Subject: Spindle unit for our small milling machine

We build a compact machine that mills, drills and bores steel and aluminium fittings. We need a belt-driven BT30 spindle unit, complete with motor and tool clamp, to bolt to our slide. We expect to take 300 a year and aim for about €4,500 each.

The slide has four M12 threads, 160 mm apart lengthwise and 110 mm across. The spindle axis must lie 60 ±0.02 mm above its seat. The seat ends 30 mm behind the rear threads, and from there on 20 mm is free below seat level. Keep within 420 mm above the seat, 950 mm overall length and 120 kg. On the operator's side nothing may stand more than 100 mm from the axis. Some machines carry the unit lying, others nose down.

It must give 20 N m up to 1,000 rpm, run to 3,000 rpm, and take 1,500 N sideways at the nose. Run-out in the taper may be 0.005 mm. Our cabinet has a 2.2 kW, 380 V servo drive and 24 V control. Coolant and chips fly about the nose, and the drive must be guarded.

An automatic changer brings BT30 holders with 45 degree pull studs. The spindle must therefore always stop at the same angle, and the control must know whether the tool is clamped or released. The holder must be pulled in with at least 3 kN and stay clamped if power or air fails. Shop air is 6 bar but sags to 5. Even then, a holder stuck in the taper with 4 kN must come out. We want 500,000 tool changes before the clamp needs new wearing parts.

## Design

**What the slide, the holder and the air settle**

The hard cases are these: 20 N m at the belt, 1,500 N sideways at the nose, and a stuck holder at 5 bar. The clamp must hold without energy, so springs pull and air releases. The release has to act along the spindle axis.

**Where the motor goes**

1. *Motor above and behind.* An in-line motor would block the release. A motor above the body and facing forward is 359 mm long. From the belt case's front face, 230 mm behind the body's front, it would end about 70 mm ahead of the drive keys, in the changer's way. Facing rearward, it lies over the release cylinder and adds no length.

2. *Toothed belt, equal pulleys.* A V-belt slips, so the motor's encoder could not stop the spindle at a fixed angle. A 2:1 reduction would need 6,000 rpm from a 4,000 rpm motor. The motor gives 28 N m at low speed and 21 N m at 1,000 rpm, so 1:1 is enough if belt and bearings take less than 1 N m. Both pulleys have 40 teeth of 5 mm pitch. At 20 N m the belt pulls 20 / 0.0318 = 630 N, which calls for a high-torque belt 25 mm wide. With 122 teeth the centres are (610 - 200) / 2 = 205 mm.

3. *Tension.* A jack screw in a welded tab lifts the motor plate. Four M8 screws in slots clamp it, with 3 mm each way.

**Holding the taper true**

4. *Bearings.* Two 45 x 75 x 16 angular contact bearings sit back to back behind the nose, 20 mm apart, and take thrust both ways. Two 35 x 62 x 14 bearings at the rear slide in a 62.01 mm seat as the shaft warms. Between the pairs' middles lie 188 mm; the nose face stands 81 mm ahead of the front one. For a shaft of 45 mm throughout, bored 21.6, 1,500 N bends it by 1,500 x 81² x 269 / (3 x 206,000 x 190,600) = 0.022 mm.

5. *Preload.* The front nut closes the small gap ground into the bearing pair; the inner and outer spacers are equally long, so they leave it unchanged. The lock nuts are bought, which spares us making nuts whose thread and face run true.

6. *Coolant.* Rubbing lips wear at 3,000 rpm, so a flinger turns in a sealing ring with 0.3 mm round the nose. Behind it runs a 0.25 mm gap with two grooves. A drain leaves at the bottom.

**Pulling and letting go**

7. *Springs behind the tail.* Sixteen single discs, 50 x 20.4 x 2, shorten from 56 free to 42.9 mm on a tool and 38.5 released. I estimate 3.7 and 4.6 kN. Inside the shaft, these discs would need a bore over 50 mm and far larger rear bearings, which the price won't bear. Released, each disc is at (56 - 38.5) / 16 / 1.5 = 0.73 of flat, which spares it for long life.

8. *Four fingers, not balls.* Balls touch the stud's knob at points; fingers bear on faces. The 17.4 mm bore holds them shut, and a garter spring opens them in a wider recess. A 5 mm stroke ends with the gripper knocking the holder out by 0.5 mm.

9. *Air over oil.* Springs and stuck holder need 4.6 + 4 = 8.6 kN, or 9.9 kN with 15% for friction. One air piston at 5 bar would need a 159 mm bore. With 3.5 mm walls its barrel hangs 23 mm below the seat, and only 20 is free. A 120 mm air piston driving a 60 mm ram into an 80 mm oil cylinder gives 0.5 x 11,310 x (80/60)² = 10.05 kN. Two 120 mm air pistons in tandem would give about 11 kN without oil, and are a close rival. I choose oil because a 55 mm ram and its middle plate would later raise the push by 19% with the same barrels. That is a judgement, paid for with oil care.

10. *Booster in line.* The permitted length lets ram and output piston share one axis, so no hose carries oil pressure.

11. *Lying or nose down.* The ram first shuts off a small oil well, then presses. At rest the make-up hole opens near the top of the oil in both positions, so air rises out. The clear oil cup turns upright on its banjo.

12. *Failure and signals.* The valve's spring sends air to the return side when current fails. Two sensors read the drawbar's nut, a third the push bolt at home. Valve, cup, sensors and cables all sit away from the operator.

13. *Guard plate.* The push bolt is set through the bracket's window on the operator's side. Left open, the window would let chips in, and a hand could reach the turning spring nut. A 3 mm steel plate on two M5 screws therefore covers it, and is taken off only for setting, with drive and air shut off.

**Making 300 a year**

- Body, belt case, bracket: grey iron, sand cast, then machined. Patterns pay at this volume and keep the case hollow, for price and mass. Case and bracket have 1 degree of draft.
- Shaft: 20MnCr5, turned, gun-drilled, case hardened and ground; thread reliefs 3 mm wide. Drive keys: same steel, milled, hardened, ground.
- Spacers: 100Cr6, turned, hardened, ground parallel.
- Drawbar, gripper: 42CrMo4, turned, hardened, ground. Fingers: turned as one ring, hardened, wire-cut into four, with 2 mm slits between them.
- Spring seat and nut: 42CrMo4, turned, nitrided. Push bolt: 42CrMo4, turned.
- Caps, sealing ring, flinger, pulley spacer and washer: C45, turned, blackened.
- Cover, guard plate and sensor plate: mild steel, laser cut. Motor plate: plasma cut, then milled; its tab is sawn and welded on.
- Oil barrel: S355 tube; air barrel: aluminium tube; both turned and honed.
- Middle plate: ductile iron, milled. Rear plate, well cover, foot: mild steel, milled.
- Output piston, ram: C45, turned, chromed. Air piston: aluminium, turned. Air tube: stainless steel, turned.
- Tie rods: cut and threaded. Well gasket: cut from gasket card.
- Bought: motor, bearings, lock nuts, pulleys, belt, discs, seals, valve, oil cup, sensors, screws.

**Order of assembly**

1. Slide sealing ring, flinger, front cap, front bearings, spacers and nut onto the shaft, then rear bearings and nut.
2. Push this into the body from the front. Fit both caps and the drive keys.
3. Fit key, pulley and nut. Pass the drawbar with gripper and fingers in through the taper; add seat, discs and spring nut.
4. Screw on the belt case. Its 90 mm hole passes over the 60 mm spring nut.
5. Fit the motor on its plate, hang and tension the belt, close the cover.
6. Build the booster on its bracket, screw it to the case, fit the cup, fill and bleed.
7. With the spindle empty, set the push bolt 2 mm off the nut, set the sensors, screw on the guard plate, connect the air.

**Check against the brief**

- 20 N m to 1,000 rpm: not shown at the spindle. It takes 2,094 W of the motor's 2,200 W, which leaves 106 W for losses in belt and bearings. These must be worked out and measured before release; if they are higher, a stronger motor and drive must be agreed with the buyer. Belt life: to be tested.
- 3,000 rpm: within the motor's 4,000; bearing temperature to be tested.
- 1,500 N sideways: shaft bends about 0.02 mm; bearing life to be tested.
- Run-out 0.005 mm, axis height ±0.02 mm: to be tested on each unit.
- Slide threads: met, 13 mm holes on 160 x 110.
- Height: met, 363 mm with the take-up at its top. Length: met, 827 mm over keys and tie rods. Below the seat: met, 15 mm. Operator's side: met, 82 mm.
- Mass: estimated 107 kg; to be tested.
- Drive and control supply: met for the 2.2 kW, 380 V motor and the 24 V valve and sensors. The motor's fan also needs a single-phase feed, which the cabinet must add.
- Pull of 3 kN: estimated 3.7 kN; to be tested.
- Clamped without power or air: met by the springs.
- Stuck holder at 5 bar: 10.05 - 4.6 = 5.45 kN before friction; to be tested.
- 500,000 changes: to be tested. The discs' tension swings between an estimated 770 and 1,020 MPa.
- Fixed stopping angle: met by the 1:1 toothed drive.
- Clamp signals: missed. A holder caught short gives neither signal, but an empty spindle also reads as clamped, and so does a holder that the fingers missed, which could be flung out. Before release, a measuring sensor must replace the clamped switch, which the model still has, and know a gripped holder by the nut's place, 0.6 mm further forward. The sensor and its target on the nut are still to be worked out, since the switch only looks across the nut's edge; they are to be tested on a warm shaft. The sensor may need an analogue input in the cabinet, which the buyer must confirm.
- Lying or nose down: provided for; bleeding to be tested in both.
- Coolant: nose seal to be tested. Drive guarded: met. Case and cover guard the belt; guard plate and sensor plate close the bracket's two windows, behind which the discs and spring nut turn.
- Price: not costed. Parts and assembly must still be priced for 300 a year against the €4,500. Castings, stock plate, small rear bearings and bought drive parts serve it; the oil side works against it.

Weak spots: a firmly stuck holder at 6 bar sends 12 kN through one front bearing, which I estimate bears 16 kN at rest; the bearing's maker must confirm that limit before release. To change the belt, the release cylinder must come off, since the belt has to pass over the spindle's tail.

design.py (build123d, millimetres) builds the pieces and their assembly, and ends with product, the parts list, where each made piece names the folder of its shop programs. Part 1 of 2:

FILE: design.py
"""Belt-driven BT30 spindle unit: servo motor, toothed belt, spring drawbar and air-over-oil release cylinder."""
from functools import cache
from math import cos, dist, pi, radians, sin, sqrt, tan
from typing import NamedTuple

from build123d import *

# Each piece is drawn with Z along the spindle toward the rear, Y up and X to the far side.
REAR, FRONT, UP, DOWN, FAR, NEAR = (0, 0, 1), (0, 0, -1), (0, 1, 0), (0, -1, 0), (1, 0, 0), (-1, 0, 0)
PITCH = {4: 0.7, 5: 0.8, 6: 1, 8: 1.25, 10: 1.5, 12: 1.75}
G18_D, G18_PITCH = 9.73, 0.907  # G1/8 port
DRAFT = 1  # degrees, on belt case and bracket

# Head
BODY_L, BODY_W, BODY_BASE, BODY_TOP, BODY_BEVEL = 250, 132, 60, 64, 13
PAD_W, PAD_L, PAD_SLOPE, PAD_Z = 140, 40, 10, (30, 190)
MOUNT_SPAN, BODY_FOOT = 110, 26
NOSE, NOSE_D, NOSE_L = 50, 76, 26
TAPER_D, TAPER, THROAT_D = 31.75, 7 / 24, 17.4  # BT30 spindle
SLOT_W, SLOT_DEPTH, KEY_W, KEY_H, KEY_IN, KEY_OUT, KEY_R = 16, 16, 15.9, 24, 16.5, 35, 27  # BT30 slots
FRONT_BEARING, REAR_BEARING = (45, 75, 16), (35, 62, 14)  # 7009 and 7007
X_FRONT, SPACER_L, X_REAR = 5, 20, 205
X_SHOULDER = X_FRONT + 2 * FRONT_BEARING[2] + SPACER_L
X_REAR_NUT = X_REAR + 2 * REAR_BEARING[2]
SHOULDER_D, SHOULDER_END, REAR_SEAT, CORE_D = 69, 70, 200, 76
REAR_SEAT_D, REAR_LEAD = REAR_BEARING[1] + 0.01, 12  # the rear pair slides in its seat, and a cone leads it in
CAP_D, CAP_T, CAP_CIRCLE, CAP_PILOT, RING_T, REAR_CAP_D, REAR_CAP_T, REAR_CIRCLE = 119, 15, 100, 88, 18, 90, 12, 76
X_PULLEY, PULLEY_W, TAIL_D, X_TAIL, NUT_L = 266, 30, 24, 316, 14
TAIL_KEY = (8, 8, 25)

# Tool clamp, for a BT30 45 degree pull stud
STUD_KNOB, STUD_END, KNOB_D, HOOK_D = 66.4, 71.4, 11.3, 8.2  # depths of the seated stud's knob; the fingers' bores round knob and neck
STROKE, OVERTRAVEL, KNOCK_OUT, GAP = 5, 0.6, 0.5, 2  # a clamped tool holds the drawbar OVERTRAVEL off its stop
FINGER_DEPTH, FINGER_GRIP, FINGER_L, FINGER_SLIT, FINGER_OPEN = 61, 26, 32, 2, 4.7  # depth on a tool, tip to tail hook, length, slit, degrees
BAR_D, BAR_STUB, BAR_TAIL, SEAT_T, NUT_FLANGE_D, NUT_FLANGE_T = 12, 14, 20, 5, 60, 5
# 16 single discs, 56 free: 3.7 kN on a tool and 4.6 kN released, at 0.73 of flat. Tension swings from 770 to 1020 MPa, good for 2 million changes
DISC, DISCS, STACK_L = (50, 20.4, 2), 16, 43.5
X_STACK = X_TAIL + SEAT_T
X_SPRING_NUT = X_STACK + STACK_L
X_PUSH = X_SPRING_NUT + NUT_FLANGE_T + GAP
X_FINGER = FINGER_DEPTH + OVERTRAVEL - NOSE
X_GRIPPER, X_BAR, X_BAR_SHOULDER = STUD_END - KNOCK_OUT + STROKE - NOSE, 68, X_SPRING_NUT - 17

# Drive
X_CASE, CASE_T, CASE_W, CASE_LOW, CASE_HIGH, CASE_BEVEL, CASE_WALL = 230, 84, 155, -66, 285, 9, 11
NOTCH, FRONT_WALL, REAR_WALL, COVER_SEAT, COVER_T, COVER_LOW = BODY_L - X_CASE, 32, 69, 7, 3.04, 70
TEETH, BELT_PITCH, BELT_TEETH, BELT_W, TAKE_UP = 40, 5, 122, 25, 3  # 610-5M-25 of the high-torque grade, which pulls 630 N at the spindle's 20 Nm
PULLEY_D = TEETH * BELT_PITCH / pi - 1.14
CENTRES = (BELT_TEETH - TEETH) * BELT_PITCH / 2
PLATE_T, PLATE_W, PLATE_LOW, PLATE_HIGH = 15.88, 164, 72, 300
TAB_L, TAB_W, TAB_T = 78, 25.4, 9.525
JACK_OUT = 12  # the jack screw stands over the case's rear wall
MOTOR_PILOT, MOTOR_CIRCLE, MOTOR_SHAFT, MOTOR_SHAFT_L, MOTOR_KEY = 110, 130, 28, 60, (8, 7, 45)  # IEC 100 B14
MOTOR_SHOULDER = 35  # of its shaft, level with the end shield
MOTOR_W, MOTOR_FLANGE, MOTOR_FRAME, MOTOR_SHIELD, MOTOR_L, COWL_D = 154, 28, 274, 290, 359, 134
FLANGE_D, FLANGE_T = 70, 3
X_PLATE = X_CASE + CASE_T
X_MOTOR = X_PLATE + PLATE_T

# Release cylinder: 6 bar of air gives 24 bar of oil and 12 kN at most, which one front bearing bears at rest (about 16 kN)
BRACKET_L, BRACKET_W, EAR_T, WINDOW_Z, WINDOW_L, WINDOW_H = 89, 140, 10, 45.5, 51, 86
SQUARE, MID_T, END_T, SPIGOT, FOOT_T = 134, 36, 18, 8, 7.94
OIL_D, OIL_L, AIR_D, AIR_L = 100, 117, 127, 185
OIL_BORE, AIR_BORE, RAM_D, ROD_D, GLAND_L, RECESS = 80, 120, 60, 30, 14, 73
OIL_CIRCLE, AIR_SPAN, TUBE_D, TUBE_Y, SOCKET = 114, 112, 7.938, 58, 8
PUSH, RAM_STROKE, RAM_TIP, RAM_SEALS, AIR_PISTON_T, HUB = GAP + STROKE, 36, 23, 11, 30, 2  # the ram seals after 11 and drives the piston home in 12.5 more
WELL_L, WELL_W, WELL_X, WELL_Z, WELL_DEPTH, STRIP_L, STRIP_W, GASKET_T = 34, 13.5, 25, 23.5, 29, 120, 30, 0.5
CUP_Y, CUP_OUT, CUP_ARM, CUP_D, CUP_H = 42, 30, 58, 40, 70  # oil cup: height of its port, offset from the plate, and reach
STATIC, MOVING = (2.5, 1.95, 3.3), (3.5, 2.95, 4.7)  # O-ring cord, gland depth and groove width
RAM_SEAL, GUIDE = (68, 13, 6.3), (1.5, 5.6)  # groove diameter, place and width; guide ring section
VALVE_Y, VALVE_T, HOSE_Y, PUSH_D, PUSH_T, SENSOR_T, SENSOR_L = -28, 22, 6, 48, 5, 4.76, 70
# Two sensors read the edges of the drawbar's nut, and one the push bolt's head: place, height, and tip from the axis
SENSORS = {"RELEASED": (X_SPRING_NUT - STROKE - 0.5, 8, NUT_FLANGE_D / 2 + 0.3), "CLAMPED": (X_SPRING_NUT + NUT_FLANGE_T, -8, NUT_FLANGE_D / 2 + 0.3),
           "RETRACTED": (X_PUSH + PUSH_T + 0.5, 10.5, PUSH_D / 2 - 0.4)}
X_OIL = X_PLATE + BRACKET_L
X_MID = X_OIL + OIL_L
X_AIR = X_MID + MID_T
X_END = X_AIR + AIR_L
X_ROD = X_PLATE + RECESS - 2
X_PISTON = X_OIL + GLAND_L + PUSH + HUB
X_AIR_PISTON = X_END - SPIGOT - HUB - AIR_PISTON_T
AXIS = SQUARE / 2 + FOOT_T


class Round:
    """A turned shape. outside, inside: corners (diameter, z, chamfer) from front to rear; grooves (outside) and
    recesses (inside): (root diameter, z, width); male, female: threads (diameter, pitch, from, to)."""

    def __init__(self, outside, inside=(), grooves=(), recesses=(), male=(), female=()):
        self.outside, self.inside = self.chamfered(outside, -1), self.chamfered(inside, 1)
        self.grooves, self.recesses, self.male, self.female = grooves, recesses, male, female
        self.front, self.rear = outside[0][1], outside[-1][1]

    @staticmethod
    def chamfered(corners, side):
        points = [(c[0] / 2, c[1]) for c in corners]
        ends = [(r + side, z) for r, z in points[:1] + points[-1:]]
        out = []
        for corner, before, here, after in zip(corners, ends[:1] + points, points, points[1:] + ends[1:]):
            for to in (before, after) if corner[2:] else ():
                part = corner[2] / dist(here, to)
                out.append((2 * (here[0] + (to[0] - here[0]) * part), here[1] + (to[1] - here[1]) * part))
            out += [] if corner[2:] else [corner]
        return out

    def solid(self):
        inside = self.inside or [(0, self.front), (0, self.rear)]
        with BuildPart() as piece:
            with BuildSketch(Plane.XZ):
                Polygon(*[(d / 2, z) for d, z in self.outside + inside[::-1]], align=None)
                for side, slots in ((Align.MIN, self.grooves), (Align.MAX, self.recesses)):
                    for d, z, width in slots:
                        with Locations((d / 2, z)):
                            Rectangle(10, width, align=(side, Align.MIN), mode=Mode.SUBTRACT)
            revolve(axis=Axis.Z)
        return piece.part

    def threads(self):
        return [{"male": male, "d": d, "pitch": pitch, "from": [0, 0, a], "to": [0, 0, b]}
                for male, found in ((True, self.male), (False, self.female)) for d, pitch, a, b in found]


class Holes(NamedTuple):
    """Like holes from places along way. kind: drill, flat (square floor), sink (a cone) or tap (drilled on to core)."""
    places: list
    way: tuple
    d: float
    depth: float
    kind: str = "drill"
    pitch: float = 0
    core: float = 0

    def seats(self, lift=0):
        return [Plane(Vector(p) - Vector(self.way).normalized() * lift, z_dir=-Vector(self.way)).location for p in self.places]


def tapped(places, way, d, depth, pitch=0, core=0):
    pitch = pitch or PITCH[d]
    return Holes(places, way, d, depth, "tap", pitch, core or depth + 2.5 * pitch)


def drill(*patterns):
    """Cuts the holes into the part that is being built."""
    for holes in patterns:
        with Locations(*holes.seats()):
            if holes.kind == "sink":
                Cone(0, holes.d / 2, holes.depth, align=BELOW, mode=Mode.SUBTRACT)
            else:
                Cylinder(holes.d / 2, holes.depth, align=BELOW, mode=Mode.SUBTRACT)
            if holes.kind == "tap":
                Cylinder(round(holes.d - holes.pitch + 0.01, 1) / 2, holes.core, align=BELOW, mode=Mode.SUBTRACT)


ABOVE, BELOW = (Align.CENTER, Align.CENTER, Align.MIN), (Align.CENTER, Align.CENTER, Align.MAX)


def circle(d, count, z, start=0, y=0):
    return [(d / 2 * cos(a), y + d / 2 * sin(a), z) for a in (radians(start + 360 * k / count) for k in range(count))]


def pairs(z, *spots):
    return [(side * x, y, z) for x, y in spots for side in (-1, 1)]


def moved(holes, z):
    return [(x, y, z) for x, y, _ in holes.places]


def bevelled(width, low, high, bevel):
    """A rectangle with its upper corners cut off."""
    x = width / 2
    return [(-x, low), (x, low), (x, high - bevel), (x - bevel, high), (bevel - x, high), (-x, high - bevel)]


def sleeve(outer, bore, length, edge=0.4):
    return Round([(outer, 0, edge), (outer, length, edge)], [(bore, 0, edge), (bore, length, edge)])


def seal_groove(d, z, seal, side=-1):
    return d + side * 2 * seal[1], z, seal[2]


# ---------------------------------------------------------------- Head
BODY_BOLTS = [(side * MOUNT_SPAN / 2, z) for side in (-1, 1) for z in PAD_Z]
BODY_WELLS = Holes([(x, BODY_TOP, z) for x, z in BODY_BOLTS], DOWN, 20, BODY_TOP + BODY_BASE - BODY_FOOT, "flat")
BODY_MOUNT = Holes([(x, -BODY_BASE, z) for x, z in BODY_BOLTS], UP, 13, BODY_FOOT + 1)
BODY_FRONT_TAPS = tapped(circle(CAP_CIRCLE, 6, 0), REAR, 5, 12)
BODY_REAR_TAPS = tapped(circle(REAR_CIRCLE, 4, BODY_L), FRONT, 5, 12)
BODY_CASE_TAPS = tapped(pairs(BODY_L, (44, 38), (44, -38)), FRONT, 10, 23)


def body_outside(stock=0):
    """The body before it is bored; stock lies on the faces that are machined."""
    low, high, flare = -BODY_BASE - stock, BODY_TOP + stock, tan(radians(PAD_SLOPE))
    with BuildPart() as body:
        with BuildSketch(Plane.XY.offset(-stock)):
            Polygon(*bevelled(BODY_W, low, high, BODY_BEVEL + stock), align=None)
        extrude(amount=BODY_L + 2 * stock)
        with BuildSketch(Plane.XZ.offset(-high)):
            rise = BODY_BEVEL + (PAD_W - BODY_W) / 2 + 2 * stock
            for z in PAD_Z:
                with Locations((PAD_W / 2 + stock - rise / 2, z)):
                    Trapezoid(PAD_L + 2 * (rise - stock) * flare, rise, 90 - PAD_SLOPE, rotation=-90)
            mirror(about=Plane.YZ)
        extrude(amount=high - low)
        fillet([edge for edge in body.edges() if edge.is_interior], 2)
    return body.part


BODY_BORE = [(FRONT_BEARING[1] + 1.15, 0), (FRONT_BEARING[1], 1), (FRONT_BEARING[1], X_SHOULDER), (SHOULDER_D, X_SHOULDER), (SHOULDER_D, SHOULDER_END),
             (CORE_D, SHOULDER_END), (CORE_D, REAR_SEAT - REAR_LEAD), (REAR_SEAT_D, REAR_SEAT), (REAR_SEAT_D, BODY_L)]


def make_body():
    with BuildPart() as body:
        add(body_outside())
        add(Round(BODY_BORE).solid(), mode=Mode.SUBTRACT)
        drill(BODY_WELLS, BODY_MOUNT, BODY_FRONT_TAPS, BODY_REAR_TAPS, BODY_CASE_TAPS)
    return body.part


# The shaft's z is the depth from the nose face. Its journals are k5
Z_NUT, Z_REAR, Z_REAR_NUT, Z_PULLEY, SHAFT_L = (NOSE + x for x in (X_SHOULDER, X_REAR, X_REAR_NUT, X_PULLEY, X_TAIL))
Z_TAIL, Z_STOP, Z_RAMP = Z_PULLEY + PULLEY_W, NOSE + X_BAR, FINGER_DEPTH + 2.5
JOURNAL, REAR_JOURNAL, WAIST_D, NECK_D, FINGER_ROOM = FRONT_BEARING[0] + 0.01, REAR_BEARING[0] + 0.01, 42, 32, 21.6
SHAFT = Round(
    [(NOSE_D, 0, 0.5), (NOSE_D, NOSE_L, 0.5), (JOURNAL, NOSE_L), (JOURNAL, Z_NUT), (45, Z_NUT + 1), (45, Z_NUT + NUT_L, 1), (WAIST_D, Z_NUT + NUT_L),
     (WAIST_D, Z_REAR, 0.4), (REAR_JOURNAL, Z_REAR), (REAR_JOURNAL, Z_REAR_NUT), (35, Z_REAR_NUT + 1), (35, Z_REAR_NUT + NUT_L, 1), (NECK_D, Z_REAR_NUT + NUT_L),
     (NECK_D, Z_PULLEY, 0.4), (TAIL_D - 0.02, Z_PULLEY), (TAIL_D - 0.02, Z_TAIL), (TAIL_D, Z_TAIL + 1), (TAIL_D, SHAFT_L, 1)],
    [(TAPER_D, 0), (THROAT_D, (TAPER_D - THROAT_D) / TAPER), (THROAT_D, Z_RAMP - 8), (FINGER_ROOM, Z_RAMP - 8), (FINGER_ROOM, Z_RAMP - 2.1), (THROAT_D, Z_RAMP),
     (THROAT_D, Z_STOP), (BAR_D + 0.1, Z_STOP), (BAR_D + 0.1, SHAFT_L)],
    grooves=[(d - 2.2, z - 1, 3) for d, z in ((45, Z_NUT), (35, Z_REAR_NUT), (TAIL_D, Z_TAIL))],
    male=[(45, 1.5, Z_NUT + 2, Z_NUT + NUT_L), (35, 1.5, Z_REAR_NUT + 2, Z_REAR_NUT + NUT_L), (TAIL_D, 1.5, Z_TAIL + 2, SHAFT_L)])
NOSE_TAPS = tapped([p for p in circle(55, 6, 0) if abs(p[1]) > 1], REAR, 8, 14)
KEY_TAPS = tapped(circle(2 * KEY_R, 2, SLOT_DEPTH), REAR, 6, NOSE_L - SLOT_DEPTH + 2)
KEYWAY_Z, KEYWAY_FLOOR = Z_PULLEY + PULLEY_W / 2, TAIL_D / 2 - 4


def make_shaft():
    with BuildPart() as shaft:
        add(SHAFT.solid())
        Box(NOSE_D + 2, SLOT_W, SLOT_DEPTH, align=ABOVE, mode=Mode.SUBTRACT)
        with BuildSketch(Plane((KEYWAY_FLOOR, 0, KEYWAY_Z), x_dir=REAR, z_dir=FAR)):
            SlotOverall(TAIL_KEY[2], TAIL_KEY[0])
        extrude(amount=TAIL_KEY[1], mode=Mode.SUBTRACT)
        drill(NOSE_TAPS, KEY_TAPS)
    return shaft.part


KEY_HOLE, KEY_SEAT = Holes([(KEY_R, 0, 0)], REAR, 6.6, KEY_H), Holes([(KEY_R, 0, 0)], REAR, 11, 7, "flat")
KEY_CORNER, KEY_LEAD = 1.5, 1.2  # the chamfer leads the holder's slots on


def make_drive_key():
    with BuildPart() as key:
        with BuildSketch(), Locations(((KEY_IN + KEY_OUT) / 2, 0)):
            RectangleRounded(KEY_OUT - KEY_IN, KEY_W, KEY_CORNER)
        extrude(amount=KEY_H)
        chamfer(key.edges().group_by(Axis.Z)[0], KEY_LEAD)
        drill(KEY_HOLE, KEY_SEAT)
    return key.part


HUB_D, FLINGER_L = 54, X_FRONT + NOSE - NOSE_L
FLINGER = Round([(CAP_PILOT - 2, 0, 0.5), (CAP_PILOT - 2, 6.5, 0.5), (HUB_D, 6.5), (HUB_D, FLINGER_L, 0.4)], [(45.04, 0, 1), (45.04, FLINGER_L, 0.4)])
SEALING_RING = Round([(NOSE_D + 3, 0), (CAP_D - 5, 6), (CAP_D - 1, 8.5), (CAP_D - 1, RING_T, 0.5)],
                     [(NOSE_D + 0.6, 0), (NOSE_D + 0.6, 8), (CAP_PILOT, 8), (CAP_PILOT, RING_T, 0.4)])
RING_HOLES, RING_SEATS = Holes(moved(BODY_FRONT_TAPS, 0), REAR, 5.5, RING_T), Holes(moved(BODY_FRONT_TAPS, 0), REAR, 9, 13, "flat")
RING_PIN_HOLES = Holes(circle(83, 6, 0), REAR, 4, 6, "flat")  # blind
RING_DRAIN = Holes([(0, -(CAP_D - 1) / 2, 11.5)], UP, 4, 17)  # at the lowest point of the flinger's room
CAP_GAP = 0.6  # the cap stands off the body, so that its ground pilot clamps the outer rings of the narrowest pair too, and its O-ring seals the slit
CAP_GROOVE = seal_groove(FRONT_BEARING[1], CAP_T + 1.5, (1.5, 1.15, 2))
FRONT_CAP = Round([(CAP_PILOT - 0.06, -2, 0.4), (CAP_PILOT - 0.06, 0), (CAP_D, 0, 0.5), (CAP_D, CAP_T - CAP_GAP, 1.5), (FRONT_BEARING[1] - 0.04, CAP_T - CAP_GAP),
                   (FRONT_BEARING[1] - 0.04, CAP_T + X_FRONT, 0.5)],
                  [(HUB_D + 0.5, -2, 0.4), (HUB_D + 0.5, CAP_T + 3), (SHOULDER_D - 1, CAP_T + 3), (SHOULDER_D - 1, CAP_T + X_FRONT)],
                  grooves=[CAP_GROOVE], recesses=[(HUB_D + 5, z, 3) for z in (3, 10)])
FRONT_CAP_HOLES = Holes(moved(BODY_FRONT_TAPS, 0), REAR, 5.5, CAP_T)
REAR_CAP = Round([(REAR_BEARING[1] - 0.04, -2, 0.4), (REAR_BEARING[1] - 0.04, 0), (REAR_CAP_D - 0.05, 0, 0.4), (REAR_CAP_D - 0.05, REAR_CAP_T, 1)],
                 [(NECK_D + 0.5, -2, 0.4), (NECK_D + 0.5, REAR_CAP_T, 0.4)], recesses=[(NECK_D + 5, z, 3) for z in (1, 6)])
REAR_CAP_HOLES, REAR_CAP_SEATS = Holes(moved(BODY_REAR_TAPS, REAR_CAP_T), FRONT, 5.5, REAR_CAP_T), Holes(moved(BODY_REAR_TAPS, REAR_CAP_T), FRONT, 9.5, 5.5, "flat")
INNER_SPACER, OUTER_SPACER = sleeve(HUB_D, 45.04, SPACER_L), sleeve(FRONT_BEARING[1] - 0.1, SHOULDER_D - 2, SPACER_L)


def plain(shape, *holes):
    with BuildPart() as piece:
        add(shape.solid())
        drill(*holes)
    return piece.part


def make_flinger(): return plain(FLINGER)
def make_sealing_ring(): return plain(SEALING_RING, RING_HOLES, RING_SEATS, RING_PIN_HOLES, RING_DRAIN)
def make_front_cap(): return plain(FRONT_CAP, FRONT_CAP_HOLES)
def make_rear_cap(): return plain(REAR_CAP, REAR_CAP_HOLES, REAR_CAP_SEATS)
def make_inner_spacer(): return plain(INNER_SPACER)
def make_outer_spacer(): return plain(OUTER_SPACER)


def spanner_holes(outer, z, d, depth, angles):
    return [Holes([(outer / 2 * cos(a), outer / 2 * sin(a), z)], (-cos(a), -sin(a), 0), d, depth) for a in map(radians, angles)]


# ---------------------------------------------------------------- Tool clamp
# The shaft's bore holds four fingers shut behind the stud's knob. Their tails hook behind the gripper's head, and a garter spring there rocks them open
GRIPPER_D, GRIPPER_L, GRIPPER_HEAD = THROAT_D - 0.05, X_BAR - X_GRIPPER, X_FINGER + FINGER_GRIP - X_GRIPPER
Z_KNOB, GARTER_GROOVE, FINGER_PIVOT = STUD_KNOB - FINGER_DEPTH + 0.15, (13.8, FINGER_GRIP + 2, 2.5), 3.5
FINGER = Round([(GRIPPER_D, 0, 0.3), (GRIPPER_D, 4.2), (14, 5.9), (GRIPPER_D, FINGER_GRIP), (GRIPPER_D, FINGER_L, 0.3)],
               [(HOOK_D + 5, 0), (HOOK_D, 2.5), (HOOK_D, Z_KNOB - (KNOB_D - HOOK_D) / 2), (KNOB_D, Z_KNOB), (KNOB_D, FINGER_GRIP), (HOOK_D, FINGER_GRIP), (HOOK_D, FINGER_L)],
               grooves=[GARTER_GROOVE])
GRIPPER_NECK = (7, GRIPPER_HEAD, FINGER_L - FINGER_GRIP + 0.6)
GRIPPER = Round([(KNOB_D - 0.1, 0, 0.4), (KNOB_D - 0.1, sum(GRIPPER_NECK[1:])), (GRIPPER_D, sum(GRIPPER_NECK[1:]), 0.4), (GRIPPER_D, GRIPPER_L, 1)],
                grooves=[GRIPPER_NECK], female=[(10, 1, GRIPPER_L - BAR_STUB - 2, GRIPPER_L)])  # its head knocks the stud out
GRIPPER_TAP = tapped([(0, 0, GRIPPER_L)], FRONT, 10, BAR_STUB + 2, 1, BAR_STUB + 4.6)
BAR_L, BAR_SLOT = X_BAR_SHOULDER - X_BAR, (2, 3)  # a screwdriver holds the bar while the spring nut is run down to the shoulder
SHANK_D, Z_LAND = 11.4, X_TAIL - X_BAR - 36  # the gripper and a land in the shaft's tail guide the bar; between them it runs clear of the deep bore
DRAWBAR = Round([(10, -BAR_STUB, 0.8), (10, 0), (SHANK_D, 0), (SHANK_D, Z_LAND), (BAR_D, Z_LAND), (BAR_D, BAR_L), (10, BAR_L), (10, BAR_L + BAR_TAIL, 0.8)],
                grooves=[(8.5, -2, 2), (8.5, BAR_L, 2)], male=[(10, 1, -BAR_STUB, -2), (10, 1, BAR_L + 2, BAR_L + BAR_TAIL)])
# The spring nut's sleeve guides the discs, and enters the seat as they are pressed
SLEEVE_D, SLEEVE_L, Z_BAR_SHOULDER = DISC[1] - 0.2, STACK_L - 0.5, X_BAR_SHOULDER - X_SPRING_NUT
SPRING_NUT = Round([(SLEEVE_D, -SLEEVE_L, 0.4), (SLEEVE_D, 0), (NUT_FLANGE_D, 0, 0.4), (NUT_FLANGE_D, NUT_FLANGE_T, 0.4)],
                   [(BAR_D + 0.04, -SLEEVE_L, 0.4), (BAR_D + 0.04, Z_BAR_SHOULDER), (10, Z_BAR_SHOULDER), (10, NUT_FLANGE_T)], female=[(10, 1, Z_BAR_SHOULDER, NUT_FLANGE_T)])
SPRING_NUT_TAP = tapped([(0, 0, Z_BAR_SHOULDER)], REAR, 10, NUT_FLANGE_T - Z_BAR_SHOULDER + 2, 1)
SPRING_NUT_HOLES = Holes(circle(35, 2, NUT_FLANGE_T), FRONT, 5, NUT_FLANGE_T + 0.5)  # for a pin spanner
SPRING_SEAT = Round([(DISC[0] + 2, -5.5, 0.5), (DISC[0] + 2, SEAT_T, 0.4)], [(TAIL_D + 0.1, -5.5, 0.4), (TAIL_D + 0.1, 0), (SLEEVE_D + 0.3, 0), (SLEEVE_D + 0.3, SEAT_T, 0.4)])
FINGER_WEDGE = [(FINGER_SLIT / sqrt(2) + reach, side * reach) for reach, side in ((0, 0), (12, -1), (12, 1))]


def make_gripper_finger():
    """A quarter of a slit ring."""
    with BuildPart() as finger:
        add(FINGER.solid())
        with BuildSketch():
            Polygon(*FINGER_WEDGE, align=None)
        extrude(amount=FINGER_L, mode=Mode.INTERSECT)
    return finger.part


def make_drawbar():
    with BuildPart() as bar:
        add(DRAWBAR.solid())
        with Locations((0, 0, DRAWBAR.rear)):
            Box(BAR_D + 1, *BAR_SLOT, align=BELOW, mode=Mode.SUBTRACT)
    return bar.part


def make_gripper(): return plain(GRIPPER, GRIPPER_TAP)
def make_spring_nut(): return plain(SPRING_NUT, SPRING_NUT_HOLES)
def make_spring_seat(): return plain(SPRING_SEAT)


# ---------------------------------------------------------------- Drive
CASE_TAPER = tan(radians(DRAFT))
CASE_BODY_HOLES = Holes(moved(BODY_CASE_TAPS, FRONT_WALL - 2), FRONT, 11, FRONT_WALL - 2 - NOTCH)
CASE_BODY_SEATS = Holes(moved(BODY_CASE_TAPS, FRONT_WALL + 1), FRONT, 18, 3, "flat")
CASE_COVER_TAPS = tapped(pairs(COVER_SEAT, (50, 82), (50, 268)), REAR, 5, 15)
CASE_BRACKET_TAPS = tapped(pairs(CASE_T, (58, 54), (58, -54)), FRONT, 10, 24)
CASE_SLOTS, SLOT_SEAT = pairs(REAR_WALL + 2, (18, 112), (31, 259)), 19.5
NOTCH_OUTLINE = bevelled(BODY_W + 2, CASE_LOW - 15, BODY_TOP + 1, BODY_BEVEL)
MOTOR_WINDOW, BRACKET_WINDOW = FLANGE_D + 10, (108, 96)


def case_outside(stock=0):
    with BuildPart() as case:
        with BuildSketch(Plane.XY.offset(CASE_T + stock)):
            Polygon(*bevelled(CASE_W, CASE_LOW, CASE_HIGH, CASE_BEVEL), align=None)
        extrude(amount=-CASE_T - stock, taper=DRAFT)
    return case.part


def case_room():
    """The room for belt and pulleys, with its three windows."""
    width, low, high, sill = CASE_W - 2 * CASE_WALL, CASE_LOW + CASE_WALL, CASE_HIGH - 8, COVER_LOW + 20
    with BuildPart() as room:
        with BuildSketch(Plane.XY.offset(FRONT_WALL)), Locations((0, (low + high) / 2)):
            RectangleRounded(width, high - low, 28)
        extrude(amount=REAR_WALL - FRONT_WALL)
        fillet(room.edges().filter_by(Plane.XY), 3)
        with BuildSketch(Plane.XY.offset(NOTCH)), Locations((0, (sill + high) / 2 - 7)):
            RectangleRounded(width - 8, high - sill + 6, 24)
        extrude(amount=FRONT_WALL - NOTCH)
        fillet(room.edges().group_by(Axis.Z)[0], 3)
        with BuildSketch(Plane.XY.offset(FRONT_WALL)), Locations((0, sill)):
            RectangleRounded(86, high - sill - 4.5, 10, align=(Align.CENTER, Align.MIN))
        extrude(amount=COVER_SEAT - FRONT_WALL)
        with BuildSketch(Plane.XY.offset(REAR_WALL)):
            RectangleRounded(*BRACKET_WINDOW, 10)
            with Locations((0, CENTRES)):
                Circle(MOTOR_WINDOW / 2)
        extrude(amount=CASE_T - REAR_WALL)
    return room.part


def make_belt_case():
    with BuildPart() as case:
        add(case_outside())
        add(case_room(), mode=Mode.SUBTRACT)
        with Locations((0, COVER_LOW - 0.5)):
            Box(CASE_W, CASE_HIGH, COVER_SEAT, align=(Align.CENTER, Align.MIN, Align.MIN), mode=Mode.SUBTRACT)
        with BuildSketch() as notch:
            Polygon(*NOTCH_OUTLINE, align=None)
            fillet(notch.vertices(), 10)
        extrude(amount=NOTCH, mode=Mode.SUBTRACT)
        Cylinder(REAR_CAP_D / 2, FRONT_WALL, align=ABOVE, mode=Mode.SUBTRACT)
        for width, depth in ((9, CASE_T - REAR_WALL), (SLOT_SEAT, 2)):
            with BuildSketch(Plane.XY.offset(REAR_WALL)), Locations(*[p[:2] for p in CASE_SLOTS]):
                SlotCenterToCenter(2 * TAKE_UP, width, rotation=90)
            extrude(amount=depth, mode=Mode.SUBTRACT)
        drill(CASE_BODY_HOLES, CASE_BODY_SEATS, CASE_COVER_TAPS, CASE_BRACKET_TAPS)
    return case.part


COVER_INSET = (CASE_T - COVER_SEAT) * CASE_TAPER
COVER_HOLES = Holes(moved(CASE_COVER_TAPS, 0), REAR, 5.5, COVER_T)


def make_cover():
    with BuildPart() as cover:
        with BuildSketch() as sheet:
            Polygon(*bevelled(CASE_W - 2 * COVER_INSET, COVER_LOW, CASE_HIGH - COVER_INSET, CASE_BEVEL - 0.6 * COVER_INSET), align=None)
            fillet(sheet.vertices(), 1)
        extrude(amount=COVER_T)
        drill(COVER_HOLES)
    return cover.part


PLATE_OUTLINE, TAB_Y = bevelled(PLATE_W, PLATE_LOW, PLATE_HIGH, CASE_BEVEL), PLATE_HIGH - TAB_T / 2
PILOT_D, PILOT_DEPTH = MOTOR_PILOT + 0.04, 4
MOTOR_TAPS = tapped(circle(MOTOR_CIRCLE, 4, 0, 45), REAR, 8, 18)
PLATE_MOTOR_HOLES = Holes(circle(MOTOR_CIRCLE, 4, 0, 45, CENTRES), REAR, 9, PLATE_T)
PLATE_MOTOR_SEATS = Holes(PLATE_MOTOR_HOLES.places, REAR, 14, 8.5, "flat")
PLATE_BORE = Holes([(0, CENTRES, 0)], REAR, 50, PLATE_T, "flat")
PLATE_TAPS = tapped([(x, y, 0) for x, y, _ in CASE_SLOTS], REAR, 8, PLATE_T + 2.5)
JACK_TAP = tapped([(0, TAB_T / 2, -JACK_OUT)], DOWN, 8, TAB_T + 2.5)


def motor_plate_blank():
    with BuildPart() as blank:
        with BuildSketch():
            Polygon(*PLATE_OUTLINE, align=None)
        extrude(amount=PLATE_T)
    return blank.part


def make_motor_plate():
    with BuildPart() as plate:
        add(motor_plate_blank())
        with Locations((0, CENTRES, PLATE_T)):
            Hole(PILOT_D / 2, PILOT_DEPTH)
        drill(PLATE_MOTOR_HOLES, PLATE_MOTOR_SEATS, PLATE_BORE, PLATE_TAPS)
    return plate.part


def make_tension_tab():
    with BuildPart() as tab:
        Box(TAB_W, TAB_T, TAB_L, align=BELOW)
        drill(JACK_TAP)
    return tab.part


SPINDLE_KEYWAY, MOTOR_KEYWAY = (TAIL_KEY[0], KEYWAY_FLOOR + TAIL_KEY[1] + 0.3), (MOTOR_KEY[0], MOTOR_SHAFT / 2 + 3.3)  # width, top
SPACER_END = X_MOTOR - X_PULLEY - PULLEY_W
SPACER_NOSE_D, Z_SPACER_NOSE = MOTOR_SHOULDER - 1, SPACER_END - 3  # the spacer bears on the shaft's shoulder alone, clear of the end shield
PULLEY_SPACER = Round([(PULLEY_D - 2, 0), (FLANGE_D, 0.8), (FLANGE_D, FLANGE_T, 0.4), (42, FLANGE_T), (42, Z_SPACER_NOSE, 0.5),
                       (SPACER_NOSE_D, Z_SPACER_NOSE), (SPACER_NOSE_D, SPACER_END, 0.3)],
                      [(MOTOR_SHAFT + 0.2, 0, 0.4), (MOTOR_SHAFT + 0.2, SPACER_END, 0.8)])
PULLEY_WASHER = Round([(FLANGE_D, -FLANGE_T, 0.4), (FLANGE_D, -0.8), (PULLEY_D - 2, 0), (MOTOR_SHAFT - 0.2, 0), (MOTOR_SHAFT - 0.2, 3, 0.5)],
                      [(11, -FLANGE_T), (11, 3)])


def keyed(blank, keyway):
    with BuildPart() as hub:
        add(blank)
        Box(keyway[1], keyway[0], 200, align=(Align.MIN, Align.CENTER, Align.CENTER), mode=Mode.SUBTRACT)
    return hub.part


def make_pulley_spacer(): return keyed(PULLEY_SPACER.solid(), MOTOR_KEYWAY)
def make_pulley_washer(): return plain(PULLEY_WASHER)


# ---------------------------------------------------------------- Release cylinder
def tube_socket(z, way):
    """With a 60 degree lead-in for the tube's O-ring."""
    return Holes([(0, TUBE_Y, z)], way, 8, SOCKET, "flat"), Holes([(0, TUBE_Y, z)], way, 9, 4.5 / tan(radians(30)), "sink")


HALF, BRACKET_END, FEED_Y = SQUARE / 2, BRACKET_L + GLAND_L, 32
NUT_SEAT = WINDOW_Z + WINDOW_L / 2 + 2
BRACKET_BOLTS = Holes(moved(CASE_BRACKET_TAPS, BRACKET_L), FRONT, 11, BRACKET_L)
BRACKET_BOLT_SEATS = Holes(BRACKET_BOLTS.places[:2], FRONT, 17, 4, "flat")
BRACKET_RODS = Holes(circle(OIL_CIRCLE, 6, BRACKET_L), FRONT, 6.6, BRACKET_L - NUT_SEAT + 1)
BRACKET_SEATS = Holes(moved(BRACKET_RODS, 0), REAR, 17, NUT_SEAT, "flat")
BRACKET_RECESS, BRACKET_MOUTH = Holes([(0, 0, 0)], REAR, 50, RECESS, "flat"), Holes([(0, 0, 0)], REAR, NUT_FLANGE_D + 6, WINDOW_Z, "flat")
BRACKET_SOCKET = tube_socket(BRACKET_L, FRONT)
BRACKET_PLUG = tapped([(0, HALF, BRACKET_L - 12)], DOWN, 5, 6.5, core=HALF - FEED_Y + 2)
BRACKET_AIR = [Holes([(0, TUBE_Y, BRACKET_L)], FRONT, 4, 13), Holes([(0, FEED_Y, BRACKET_END)], FRONT, 4, GLAND_L + 13)]
BRACKET_SENSOR_TAPS = tapped([(BRACKET_W / 2, y, BRACKET_L - 9) for y in (-30, 30)], NEAR, 5, 10)
BRACKET_GUARD_TAPS = tapped([(-x, y, z) for x, y, z in BRACKET_SENSOR_TAPS.places], FAR, 5, 10)
PIN_Y, PIN_D, PIN_L, PIN_IN = -27, 8, 28, 12  # a pin keeps the output piston from turning, so that the push bolt's nut can be jammed
BRACKET_PIN_HOLE = Holes([(0, PIN_Y, BRACKET_END)], FRONT, PIN_D + 0.3, PIN_L - PIN_IN)
GLAND_GROOVE, ROD_GROOVE = seal_groove(OIL_BORE, BRACKET_L + 5, STATIC), seal_groove(ROD_D, BRACKET_L, MOVING, 1)
SPIGOT_PLAY = 0.08


def spigot(d, z, length, groove):
    return Round([(d - SPIGOT_PLAY, z), (d - SPIGOT_PLAY, z + length)], grooves=[groove]).solid()


def bracket_window():
    with BuildPart() as window:
        with BuildSketch(Plane((BRACKET_W / 2, 0, WINDOW_Z), x_dir=REAR, z_dir=NEAR)):
            RectangleRounded(WINDOW_L, WINDOW_H, 4)
        extrude(amount=BRACKET_W / 2, taper=DRAFT)
        mirror(about=Plane.YZ)
    return window.part


def make_bracket():
    with BuildPart() as bracket:
        for width, length in ((BRACKET_W, BRACKET_L), (CASE_W, EAR_T)):
            x, y = width / 2, HALF - width / 2 * CASE_TAPER
            with BuildSketch():
                Polygon((x, -y), (x, y), (0, HALF), (-x, y), (-x, -y), (0, -HALF), align=None)
            extrude(amount=length)
        fillet(bracket.edges().filter_by(Axis.Y).filter_by_position(Axis.Z, EAR_T, EAR_T).sort_by(Axis.X)[1:3], 3)
        add(spigot(OIL_BORE, BRACKET_L, GLAND_L, GLAND_GROOVE))
        add(bracket_window(), mode=Mode.SUBTRACT)
        drill(Holes([(0, 0, BRACKET_END)], FRONT, ROD_D, BRACKET_END), Holes([(0, 0, ROD_GROOVE[1])], REAR, ROD_GROOVE[0], ROD_GROOVE[2]))
        drill(BRACKET_BOLTS, BRACKET_BOLT_SEATS, BRACKET_RODS, BRACKET_SEATS, BRACKET_RECESS, *BRACKET_SOCKET, BRACKET_PLUG, *BRACKET_AIR)
        drill(BRACKET_MOUTH, BRACKET_SENSOR_TAPS, BRACKET_GUARD_TAPS, BRACKET_PIN_HOLE)
    return bracket.part


MID_END, MID_Z, CROSS_Z, RETURN_Y = MID_T + SPIGOT, MID_T / 2, 11, 41
NECK_GROOVE, MID_GROOVE = seal_groove(OIL_BORE, 2 - SPIGOT, STATIC), seal_groove(AIR_BORE, MID_T + 2.7, STATIC)
RAM_GROOVE = seal_groove(RAM_D, 31, MOVING, 1)
MID_OIL_TAPS = tapped(circle(OIL_CIRCLE, 6, 0), REAR, 6, 10.5, core=12.2)
MID_AIR_TAPS = tapped(pairs(MID_T, (AIR_SPAN / 2, AIR_SPAN / 2), (AIR_SPAN / 2, -AIR_SPAN / 2)), FRONT, 8, 14)
MID_SOCKET = tube_socket(0, REAR)
MID_RETURN = [Holes([(0, TUBE_Y, 0)], REAR, 4, CROSS_Z + 1), Holes([(0, RETURN_Y, MID_END)], FRONT, 4, MID_END - CROSS_Z), Holes([(36, VALVE_Y, MID_END)], FRONT, 7, MID_END - MID_Z + 3)]
MID_PLUG = tapped([(0, HALF, CROSS_Z)], DOWN, 5, 6.5, core=HALF - RETURN_Y + 2.5)
# At rest the oil fills only the ram's bore. The make-up hole leaves it at its highest point, lying or nose down, so air rises to well and cup at each return
FILL_GROOVE = (RAM_D + 8, WELL_Z - 2, 4)
MID_FILL = Holes([(15, HALF - WELL_DEPTH, WELL_Z)], DOWN, 3.5, 10)
CUP_PORT = tapped([(HALF, CUP_Y, WELL_Z)], NEAR, G18_D, 9, G18_PITCH, 11)
CUP_WAY = Holes(CUP_PORT.places, NEAR, 6, HALF - WELL_X - 10)
MID_PORT = Holes([(HALF, VALVE_Y, MID_Z)], NEAR, 7, HALF - 34)
MID_VALVE_TAPS = tapped([(HALF, VALVE_Y + y, MID_Z) for y in (-14, 14)], NEAR, 4, 9)
MID_COVER_TAPS = tapped([(x, HALF, MID_Z) for x in (-40, 47)], DOWN, 5, 10)  # uneven, so that cover and gasket fit one way
MID_FOOT_TAPS = tapped([(x, -HALF, MID_Z) for x in (-42, 42)], UP, 5, 10)


def make_middle_plate():
    with BuildPart() as plate:
        Box(SQUARE, SQUARE, MID_T, align=ABOVE)
        add([spigot(OIL_BORE, -SPIGOT, SPIGOT, NECK_GROOVE), spigot(AIR_BORE, MID_T, SPIGOT, MID_GROOVE)])
        Hole(RAM_D / 2)
        drill(*[Holes([(0, 0, z)], REAR, d, width) for d, z, width in (RAM_SEAL, FILL_GROOVE, RAM_GROOVE)])
        with BuildSketch(Plane((WELL_X, HALF, WELL_Z), x_dir=FAR, z_dir=DOWN)):
            SlotOverall(WELL_L, WELL_W)
        extrude(amount=WELL_DEPTH, mode=Mode.SUBTRACT)
        drill(MID_OIL_TAPS, MID_AIR_TAPS, *MID_SOCKET, *MID_RETURN, MID_PLUG, MID_FILL, MID_PORT, MID_VALVE_TAPS, MID_COVER_TAPS, MID_FOOT_TAPS)
        drill(CUP_PORT, CUP_WAY)
    return plate.part


END_GROOVE = seal_groove(AIR_BORE, 2 - SPIGOT, STATIC)
END_RODS = Holes(moved(MID_AIR_TAPS, 0), REAR, 9, END_T)
END_PORT = tapped([(HALF, HOSE_Y, END_T / 2)], NEAR, G18_D, 9, G18_PITCH, 30)
END_FEED = Holes([(HALF - 26, HOSE_Y, -SPIGOT)], REAR, 7, SPIGOT + END_T / 2)


def make_rear_plate():
    with BuildPart() as plate:
        Box(SQUARE, SQUARE, END_T, align=ABOVE)
        add(spigot(AIR_BORE, -SPIGOT, SPIGOT, END_GROOVE))
        drill(END_RODS, END_PORT, END_FEED)
    return plate.part


Z_PISTON, PISTON_L, RAM_L, Z_COLLAR = X_PISTON - X_ROD, X_MID - SPIGOT - X_ROD, X_AIR_PISTON - X_MID - RAM_TIP, MID_END + RAM_STROKE - RAM_TIP
VENT_Z, STEM_D, FINE = 32, 36, 1.25
OIL_BARREL = Round([(OIL_D, 0, 0.5), (OIL_D, OIL_L, 0.5)], [(OIL_BORE + 1.6, 0), (OIL_BORE, 2), (OIL_BORE, OIL_L - 2), (OIL_BORE + 1.6, OIL_L)])
BARREL_VENT = Holes([(0, -OIL_D / 2, X_PISTON - X_OIL + VENT_Z)], UP, 2.5, 11)
AIR_BARREL = Round([(AIR_D, 0), (AIR_D, AIR_L)], [(AIR_BORE + 1.6, 0), (AIR_BORE, 2), (AIR_BORE, AIR_L - 2), (AIR_BORE + 1.6, AIR_L)])
PISTON_SEALS, PISTON_GUIDE = [seal_groove(OIL_BORE, z, MOVING) for z in (Z_PISTON + 5, PISTON_L - 9)], (OIL_BORE - 2 * GUIDE[0], PISTON_L - 19, GUIDE[1])
OUTPUT_PISTON = Round([(ROD_D - 0.06, 0, 1.5), (ROD_D - 0.06, Z_PISTON - HUB), (40, Z_PISTON - HUB), (40, Z_PISTON), (OIL_BORE - 0.2, Z_PISTON, 0.5), (OIL_BORE - 0.2, PISTON_L, 0.5)],
                      grooves=[*PISTON_SEALS, PISTON_GUIDE, (OIL_BORE - 3, Z_PISTON + VENT_Z - 2, PUSH + 4)], female=[(12, FINE, 0, 22)])
PISTON_TAP, PISTON_RECESS = tapped([(0, 0, 0)], REAR, 12, 22, FINE), Holes([(0, 0, PISTON_L)], FRONT, RAM_D + 1, 6, "flat")
PISTON_PIN_HOLE = Holes([(0, PIN_Y, Z_PISTON)], REAR, PIN_D - 0.02, PIN_IN + 1)
PUSH_BOLT = Round([(PUSH_D, 0, 0.5), (PUSH_D, PUSH_T, 0.5), (12, PUSH_T), (12, 31, 1)], grooves=[(10.2, PUSH_T, 2.5)], male=[(12, FINE, PUSH_T + 2.5, 31)])
PUSH_HOLES = spanner_holes(PUSH_D, PUSH_T / 2, 3, 6, (45, 135, 225, 315))
RAM = Round([(RAM_D - 1.6, 0), (RAM_D - 0.06, 2), (RAM_D - 0.06, Z_COLLAR), (RAM_D + 5, Z_COLLAR, 0.5), (RAM_D + 5, Z_COLLAR + 6, 0.5), (STEM_D - 0.04, Z_COLLAR + 6),
             (STEM_D - 0.04, RAM_L, 0.8), (12, RAM_L), (12, RAM_L + 22, 1.2)], grooves=[(9.5, RAM_L, 4)], male=[(12, PITCH[12], RAM_L + 4, RAM_L + 22)])
RAM_BAR_HOLE = Holes([(0, STEM_D / 2, RAM_L - 25)], DOWN, 8, STEM_D + 1)  # a bar holds the ram while the piston is screwed on
AIR_PISTON = Round([(STEM_D + 12, -5, 0.5), (STEM_D + 12, 0), (AIR_BORE - 0.6, 0, 0.5), (AIR_BORE - 0.6, AIR_PISTON_T, 0.5), (40, AIR_PISTON_T), (40, AIR_PISTON_T + HUB)],
                   grooves=[seal_groove(AIR_BORE, 6, MOVING), (AIR_BORE - 2 * GUIDE[0], 18, GUIDE[1])], female=[(12, PITCH[12], 0, 25)])
AIR_PISTON_PILOT, AIR_PISTON_HOLES = Holes([(0, 0, AIR_PISTON.front)], REAR, STEM_D, -AIR_PISTON.front, "flat"), Holes(circle(70, 2, AIR_PISTON_T), FRONT, 6, 8)
AIR_PISTON_TAP = tapped([(0, 0, 0)], REAR, 12, 25, core=28)
TUBE_L = OIL_L + 2 * SOCKET - 1
AIR_TUBE = Round([(TUBE_D, 0, 0.4), (TUBE_D, TUBE_L, 0.4)], [(4, 0), (4, TUBE_L)], grooves=[(5.7, z, 2) for z in (2, TUBE_L - 4)])


OIL_ROD_L, AIR_ROD_L, OIL_ROD_IN, AIR_ROD_IN = 151, 225, 9, 12
OIL_ROD = Round([(6, 0, 0.6), (6, 18), (6.35, 18.5), (6.35, OIL_ROD_L - 14.5), (6, OIL_ROD_L - 14), (6, OIL_ROD_L, 0.6)], male=[(6, 1, 0, 15), (6, 1, OIL_ROD_L - 11, OIL_ROD_L)])
AIR_ROD = Round([(7.938, 0, 0.8), (7.938, AIR_ROD_L, 0.8)], male=[(8, 1.25, 0, 15), (8, 1.25, AIR_ROD_L - 18, AIR_ROD_L)])


def make_oil_barrel(): return plain(OIL_BARREL, BARREL_VENT)
def make_air_barrel(): return plain(AIR_BARREL)
def make_output_piston(): return plain(OUTPUT_PISTON, PISTON_TAP, PISTON_RECESS, PISTON_PIN_HOLE)
def make_push_bolt(): return plain(PUSH_BOLT, *PUSH_HOLES)
def make_ram(): return plain(RAM, RAM_BAR_HOLE)
def make_air_piston(): return plain(AIR_PISTON, AIR_PISTON_PILOT, AIR_PISTON_TAP, AIR_PISTON_HOLES)
def make_air_tube(): return plain(AIR_TUBE)
def make_oil_tie_rod(): return plain(OIL_ROD)
def make_air_tie_rod(): return plain(AIR_ROD)


# Flat pieces lie in their own XY plane, with Z pointing away from the face that they are screwed to.
COVER_SCREWS, FOOT_SCREWS = ([(x, 0, FOOT_T) for x, _, _ in taps.places] for taps in (MID_COVER_TAPS, MID_FOOT_TAPS))
BLEED_PORT = tapped([(WELL_X, MID_Z - WELL_Z, FOOT_T)], FRONT, G18_D, FOOT_T + 2, G18_PITCH)
SINK_D = 11.2
SENSOR_TAPS = tapped([(x - X_PLATE, -y, SENSOR_T) for x, y, _ in SENSORS.values()], FRONT, 8, SENSOR_T + 2, 1)
SENSOR_PLATE_HOLES = Holes([(z, y, SENSOR_T) for _, y, z in BRACKET_SENSOR_TAPS.places], FRONT, 5.5, SENSOR_T)


def strip(width, corner, screws, *holes):
    with BuildPart() as piece:
        with BuildSketch():
            RectangleRounded(STRIP_L, width, corner)
        extrude(amount=FOOT_T)
        with Locations(*screws):
            CounterSinkHole(2.75, SINK_D / 2, counter_sink_angle=90)
        drill(*holes)
    return piece.part


def make_well_cover(): return strip(STRIP_W, 2, COVER_SCREWS, BLEED_PORT)
def make_foot(): return strip(STRIP_W - 4, 9, FOOT_SCREWS)


def make_well_gasket():
    with BuildPart() as gasket:
        with BuildSketch():
            RectangleRounded(STRIP_L, STRIP_W, 2)
            with Locations((WELL_X, MID_Z - WELL_Z)):
                SlotOverall(WELL_L, WELL_W, mode=Mode.SUBTRACT)
            with Locations(*[p[:2] for p in COVER_SCREWS]):
                Circle(2.75, mode=Mode.SUBTRACT)
        extrude(amount=GASKET_T)
    return gasket.part


def sensor_plate_blank():  # closes the bracket's far window, and shifts 2 each way on its slots to set the sensors
    with BuildPart() as blank:
        with BuildSketch():
            with Locations((EAR_T + 6, 0)):
                RectangleRounded(BRACKET_L - EAR_T - 5, WINDOW_H + 6, 4, align=(Align.MIN, Align.CENTER))
            with Locations(*[p[:2] for p in SENSOR_PLATE_HOLES.places]):
                SlotCenterToCenter(4, SENSOR_PLATE_HOLES.d, mode=Mode.SUBTRACT)
        extrude(amount=SENSOR_T)
    return blank.part


def make_sensor_plate():
    with BuildPart() as plate:
        add(sensor_plate_blank())
        drill(SENSOR_TAPS)
    return plate.part


GUARD_HOLES = Holes([(z, y, COVER_T) for _, y, z in BRACKET_GUARD_TAPS.places], FRONT, 5.5, COVER_T)


def make_guard_plate():  # closes the bracket's near window, and comes off only for setting
    with BuildPart() as plate:
        with BuildSketch():
            with Locations((EAR_T + 6, 0)):
                RectangleRounded(BRACKET_L - EAR_T - 6, WINDOW_H + 6, 4, align=(Align.MIN, Align.CENTER))
        extrude(amount=COVER_T)
        drill(GUARD_HOLES)
    return plate.part


# ---------------------------------------------------------------- Bought parts
def hexagon(across, z, height):
    with BuildPart() as prism:
        with BuildSketch(Plane.XY.offset(z)):
            RegularPolygon(across / 2, 6, major_radius=False)
        extrude(amount=height)
    return prism.part


@cache
def cap_screw(d, length):
    head, key = {4: (7, 3), 5: (8.5, 4), 6: (10, 5), 8: (13, 6), 10: (16, 8)}[d]
    return Round([(d, -length, 0.5), (d, 0), (head, 0), (head, d, d / 10)]).solid() - hexagon(key, 0.45 * d, d)


@cache
def set_screw(d, length):
    return Round([(d, -length, 0.6), (d, 0)]).solid() - hexagon(d / 2, -0.6 * min(d, length), d)


@cache
def sunk_screw():
    return Round([(5, -16, 0.5), (5, -3.1), (SINK_D, 0)]).solid() - hexagon(3, -2.2, 3)


@cache
def nut(d, across, height):
    return hexagon(across, 0, height) - Cylinder(d / 2, 2 * height)


@cache
def ring(outer, bore, length):
    return Round([(outer, 0), (outer, length)], [(bore, 0), (bore, length)]).solid()


@cache
def o_ring(bore, cord):
    return Part() + Torus((bore + cord) / 2, cord / 2)


@cache
def bearing(bore, outer, width):  # its cage is left off, and the balls turn with the inner ring
    """Inner ring with its balls, and outer ring."""
    middle, ball = (bore + outer) / 4, 0.25 * (outer - bore)
    with BuildPart() as inner:
        add(sleeve(bore + 1.2 * ball, bore, width, 0.6).solid())
        with Locations((0, 0, width / 2)), PolarLocations(middle, 16):
            Sphere(ball / 2, rotation=(0, 0, 90))
    with BuildPart() as race:
        add(sleeve(outer, outer - 1.3 * ball, width, 0.6).solid())
        with Locations((0, 0, width / 2)):
            Torus(middle, ball / 2 + 0.02, mode=Mode.SUBTRACT)
    return inner.part, race.part


LOCK_NUTS = {"Front nut": (45, 65, 14), "Rear nut": (35, 52, 12), "Pulley nut": (TAIL_D, 38, 12)}  # thread, outside, length


def lock_nut(d, outer, length):  # its three set screws and their brass pads are drawn as one with it
    with BuildPart() as ring_nut:
        add(Round([(outer - 9, 0), (outer - 9, 1), (outer, 1, 0.5), (outer, length, 0.5)], [(d, 0), (d, length)]).solid())
        with Locations((0, 0, length / 2)), PolarLocations(outer / 2, 3, 30):
            Box(5, 6, length, mode=Mode.SUBTRACT)
        drill(*spanner_holes(outer, length / 2 + 0.5, 5, 1, (90, 210, 330)), *spanner_holes(outer, length / 2 + 0.5, 2.5, 3, (90, 210, 330)))
    return ring_nut.part

def disc_stack():  # 16 separate discs, drawn as one solid
    (outer, bore, thick), rise = DISC, STACK_L / DISCS
    outside, inside = [], []
    for z in (2 * k * rise for k in range(DISCS // 2)):
        outside += [(outer, z), (outer, z + thick), (bore + 2, z + rise), (outer, z + 2 * rise - thick)]
        inside += [(outer - 2, z), (bore, z + rise - thick), (bore, z + rise + thick)]
    return Round(outside + [(outer, STACK_L)], inside + [(outer - 2, STACK_L)]).solid()


def pulley(bore, keyway):  # round 5M grooves, 2.1 deep, with rounded tips
    with BuildPart() as wheel:
        with BuildSketch() as teeth:
            Circle(PULLEY_D / 2)
            with PolarLocations(PULLEY_D / 2, TEETH):
                SlotOverall(2 * 2.1, 3.2, mode=Mode.SUBTRACT)
            fillet(teeth.vertices().filter_by(lambda v: Vector(v).length > PULLEY_D / 2 - 0.01), 0.4)
            Circle(bore / 2, mode=Mode.SUBTRACT)
        extrude(amount=PULLEY_W)
    return keyed(wheel.part, keyway)


def parallel_key(width, height, length):
    with BuildPart() as key:
        with BuildSketch(Plane(x_dir=REAR, z_dir=FAR, origin=(0, 0, 0))):
            SlotOverall(length, width)
        extrude(amount=height)
    return key.part


def belt():  # its teeth are left off
    with BuildPart() as band:
        with BuildSketch(), Locations((0, CENTRES / 2)):
            SlotCenterToCenter(CENTRES, PULLEY_D + 3.4, rotation=90)
            SlotCenterToCenter(CENTRES, PULLEY_D, rotation=90, mode=Mode.SUBTRACT)
        extrude(amount=BELT_W)
    return band.part


MOTOR_SOCKETS = [(70, -64, 275), (70, -52, 313)]  # power and encoder
COWL_TAPS = [tapped([(-58, -63, 267)], FAR, 5, 10), *[tapped([(x, y, z)], (-x, -y, 0), 5, 10) for a in (38, 142) for x, y, z in circle(COWL_D, 1, 319, a)]]
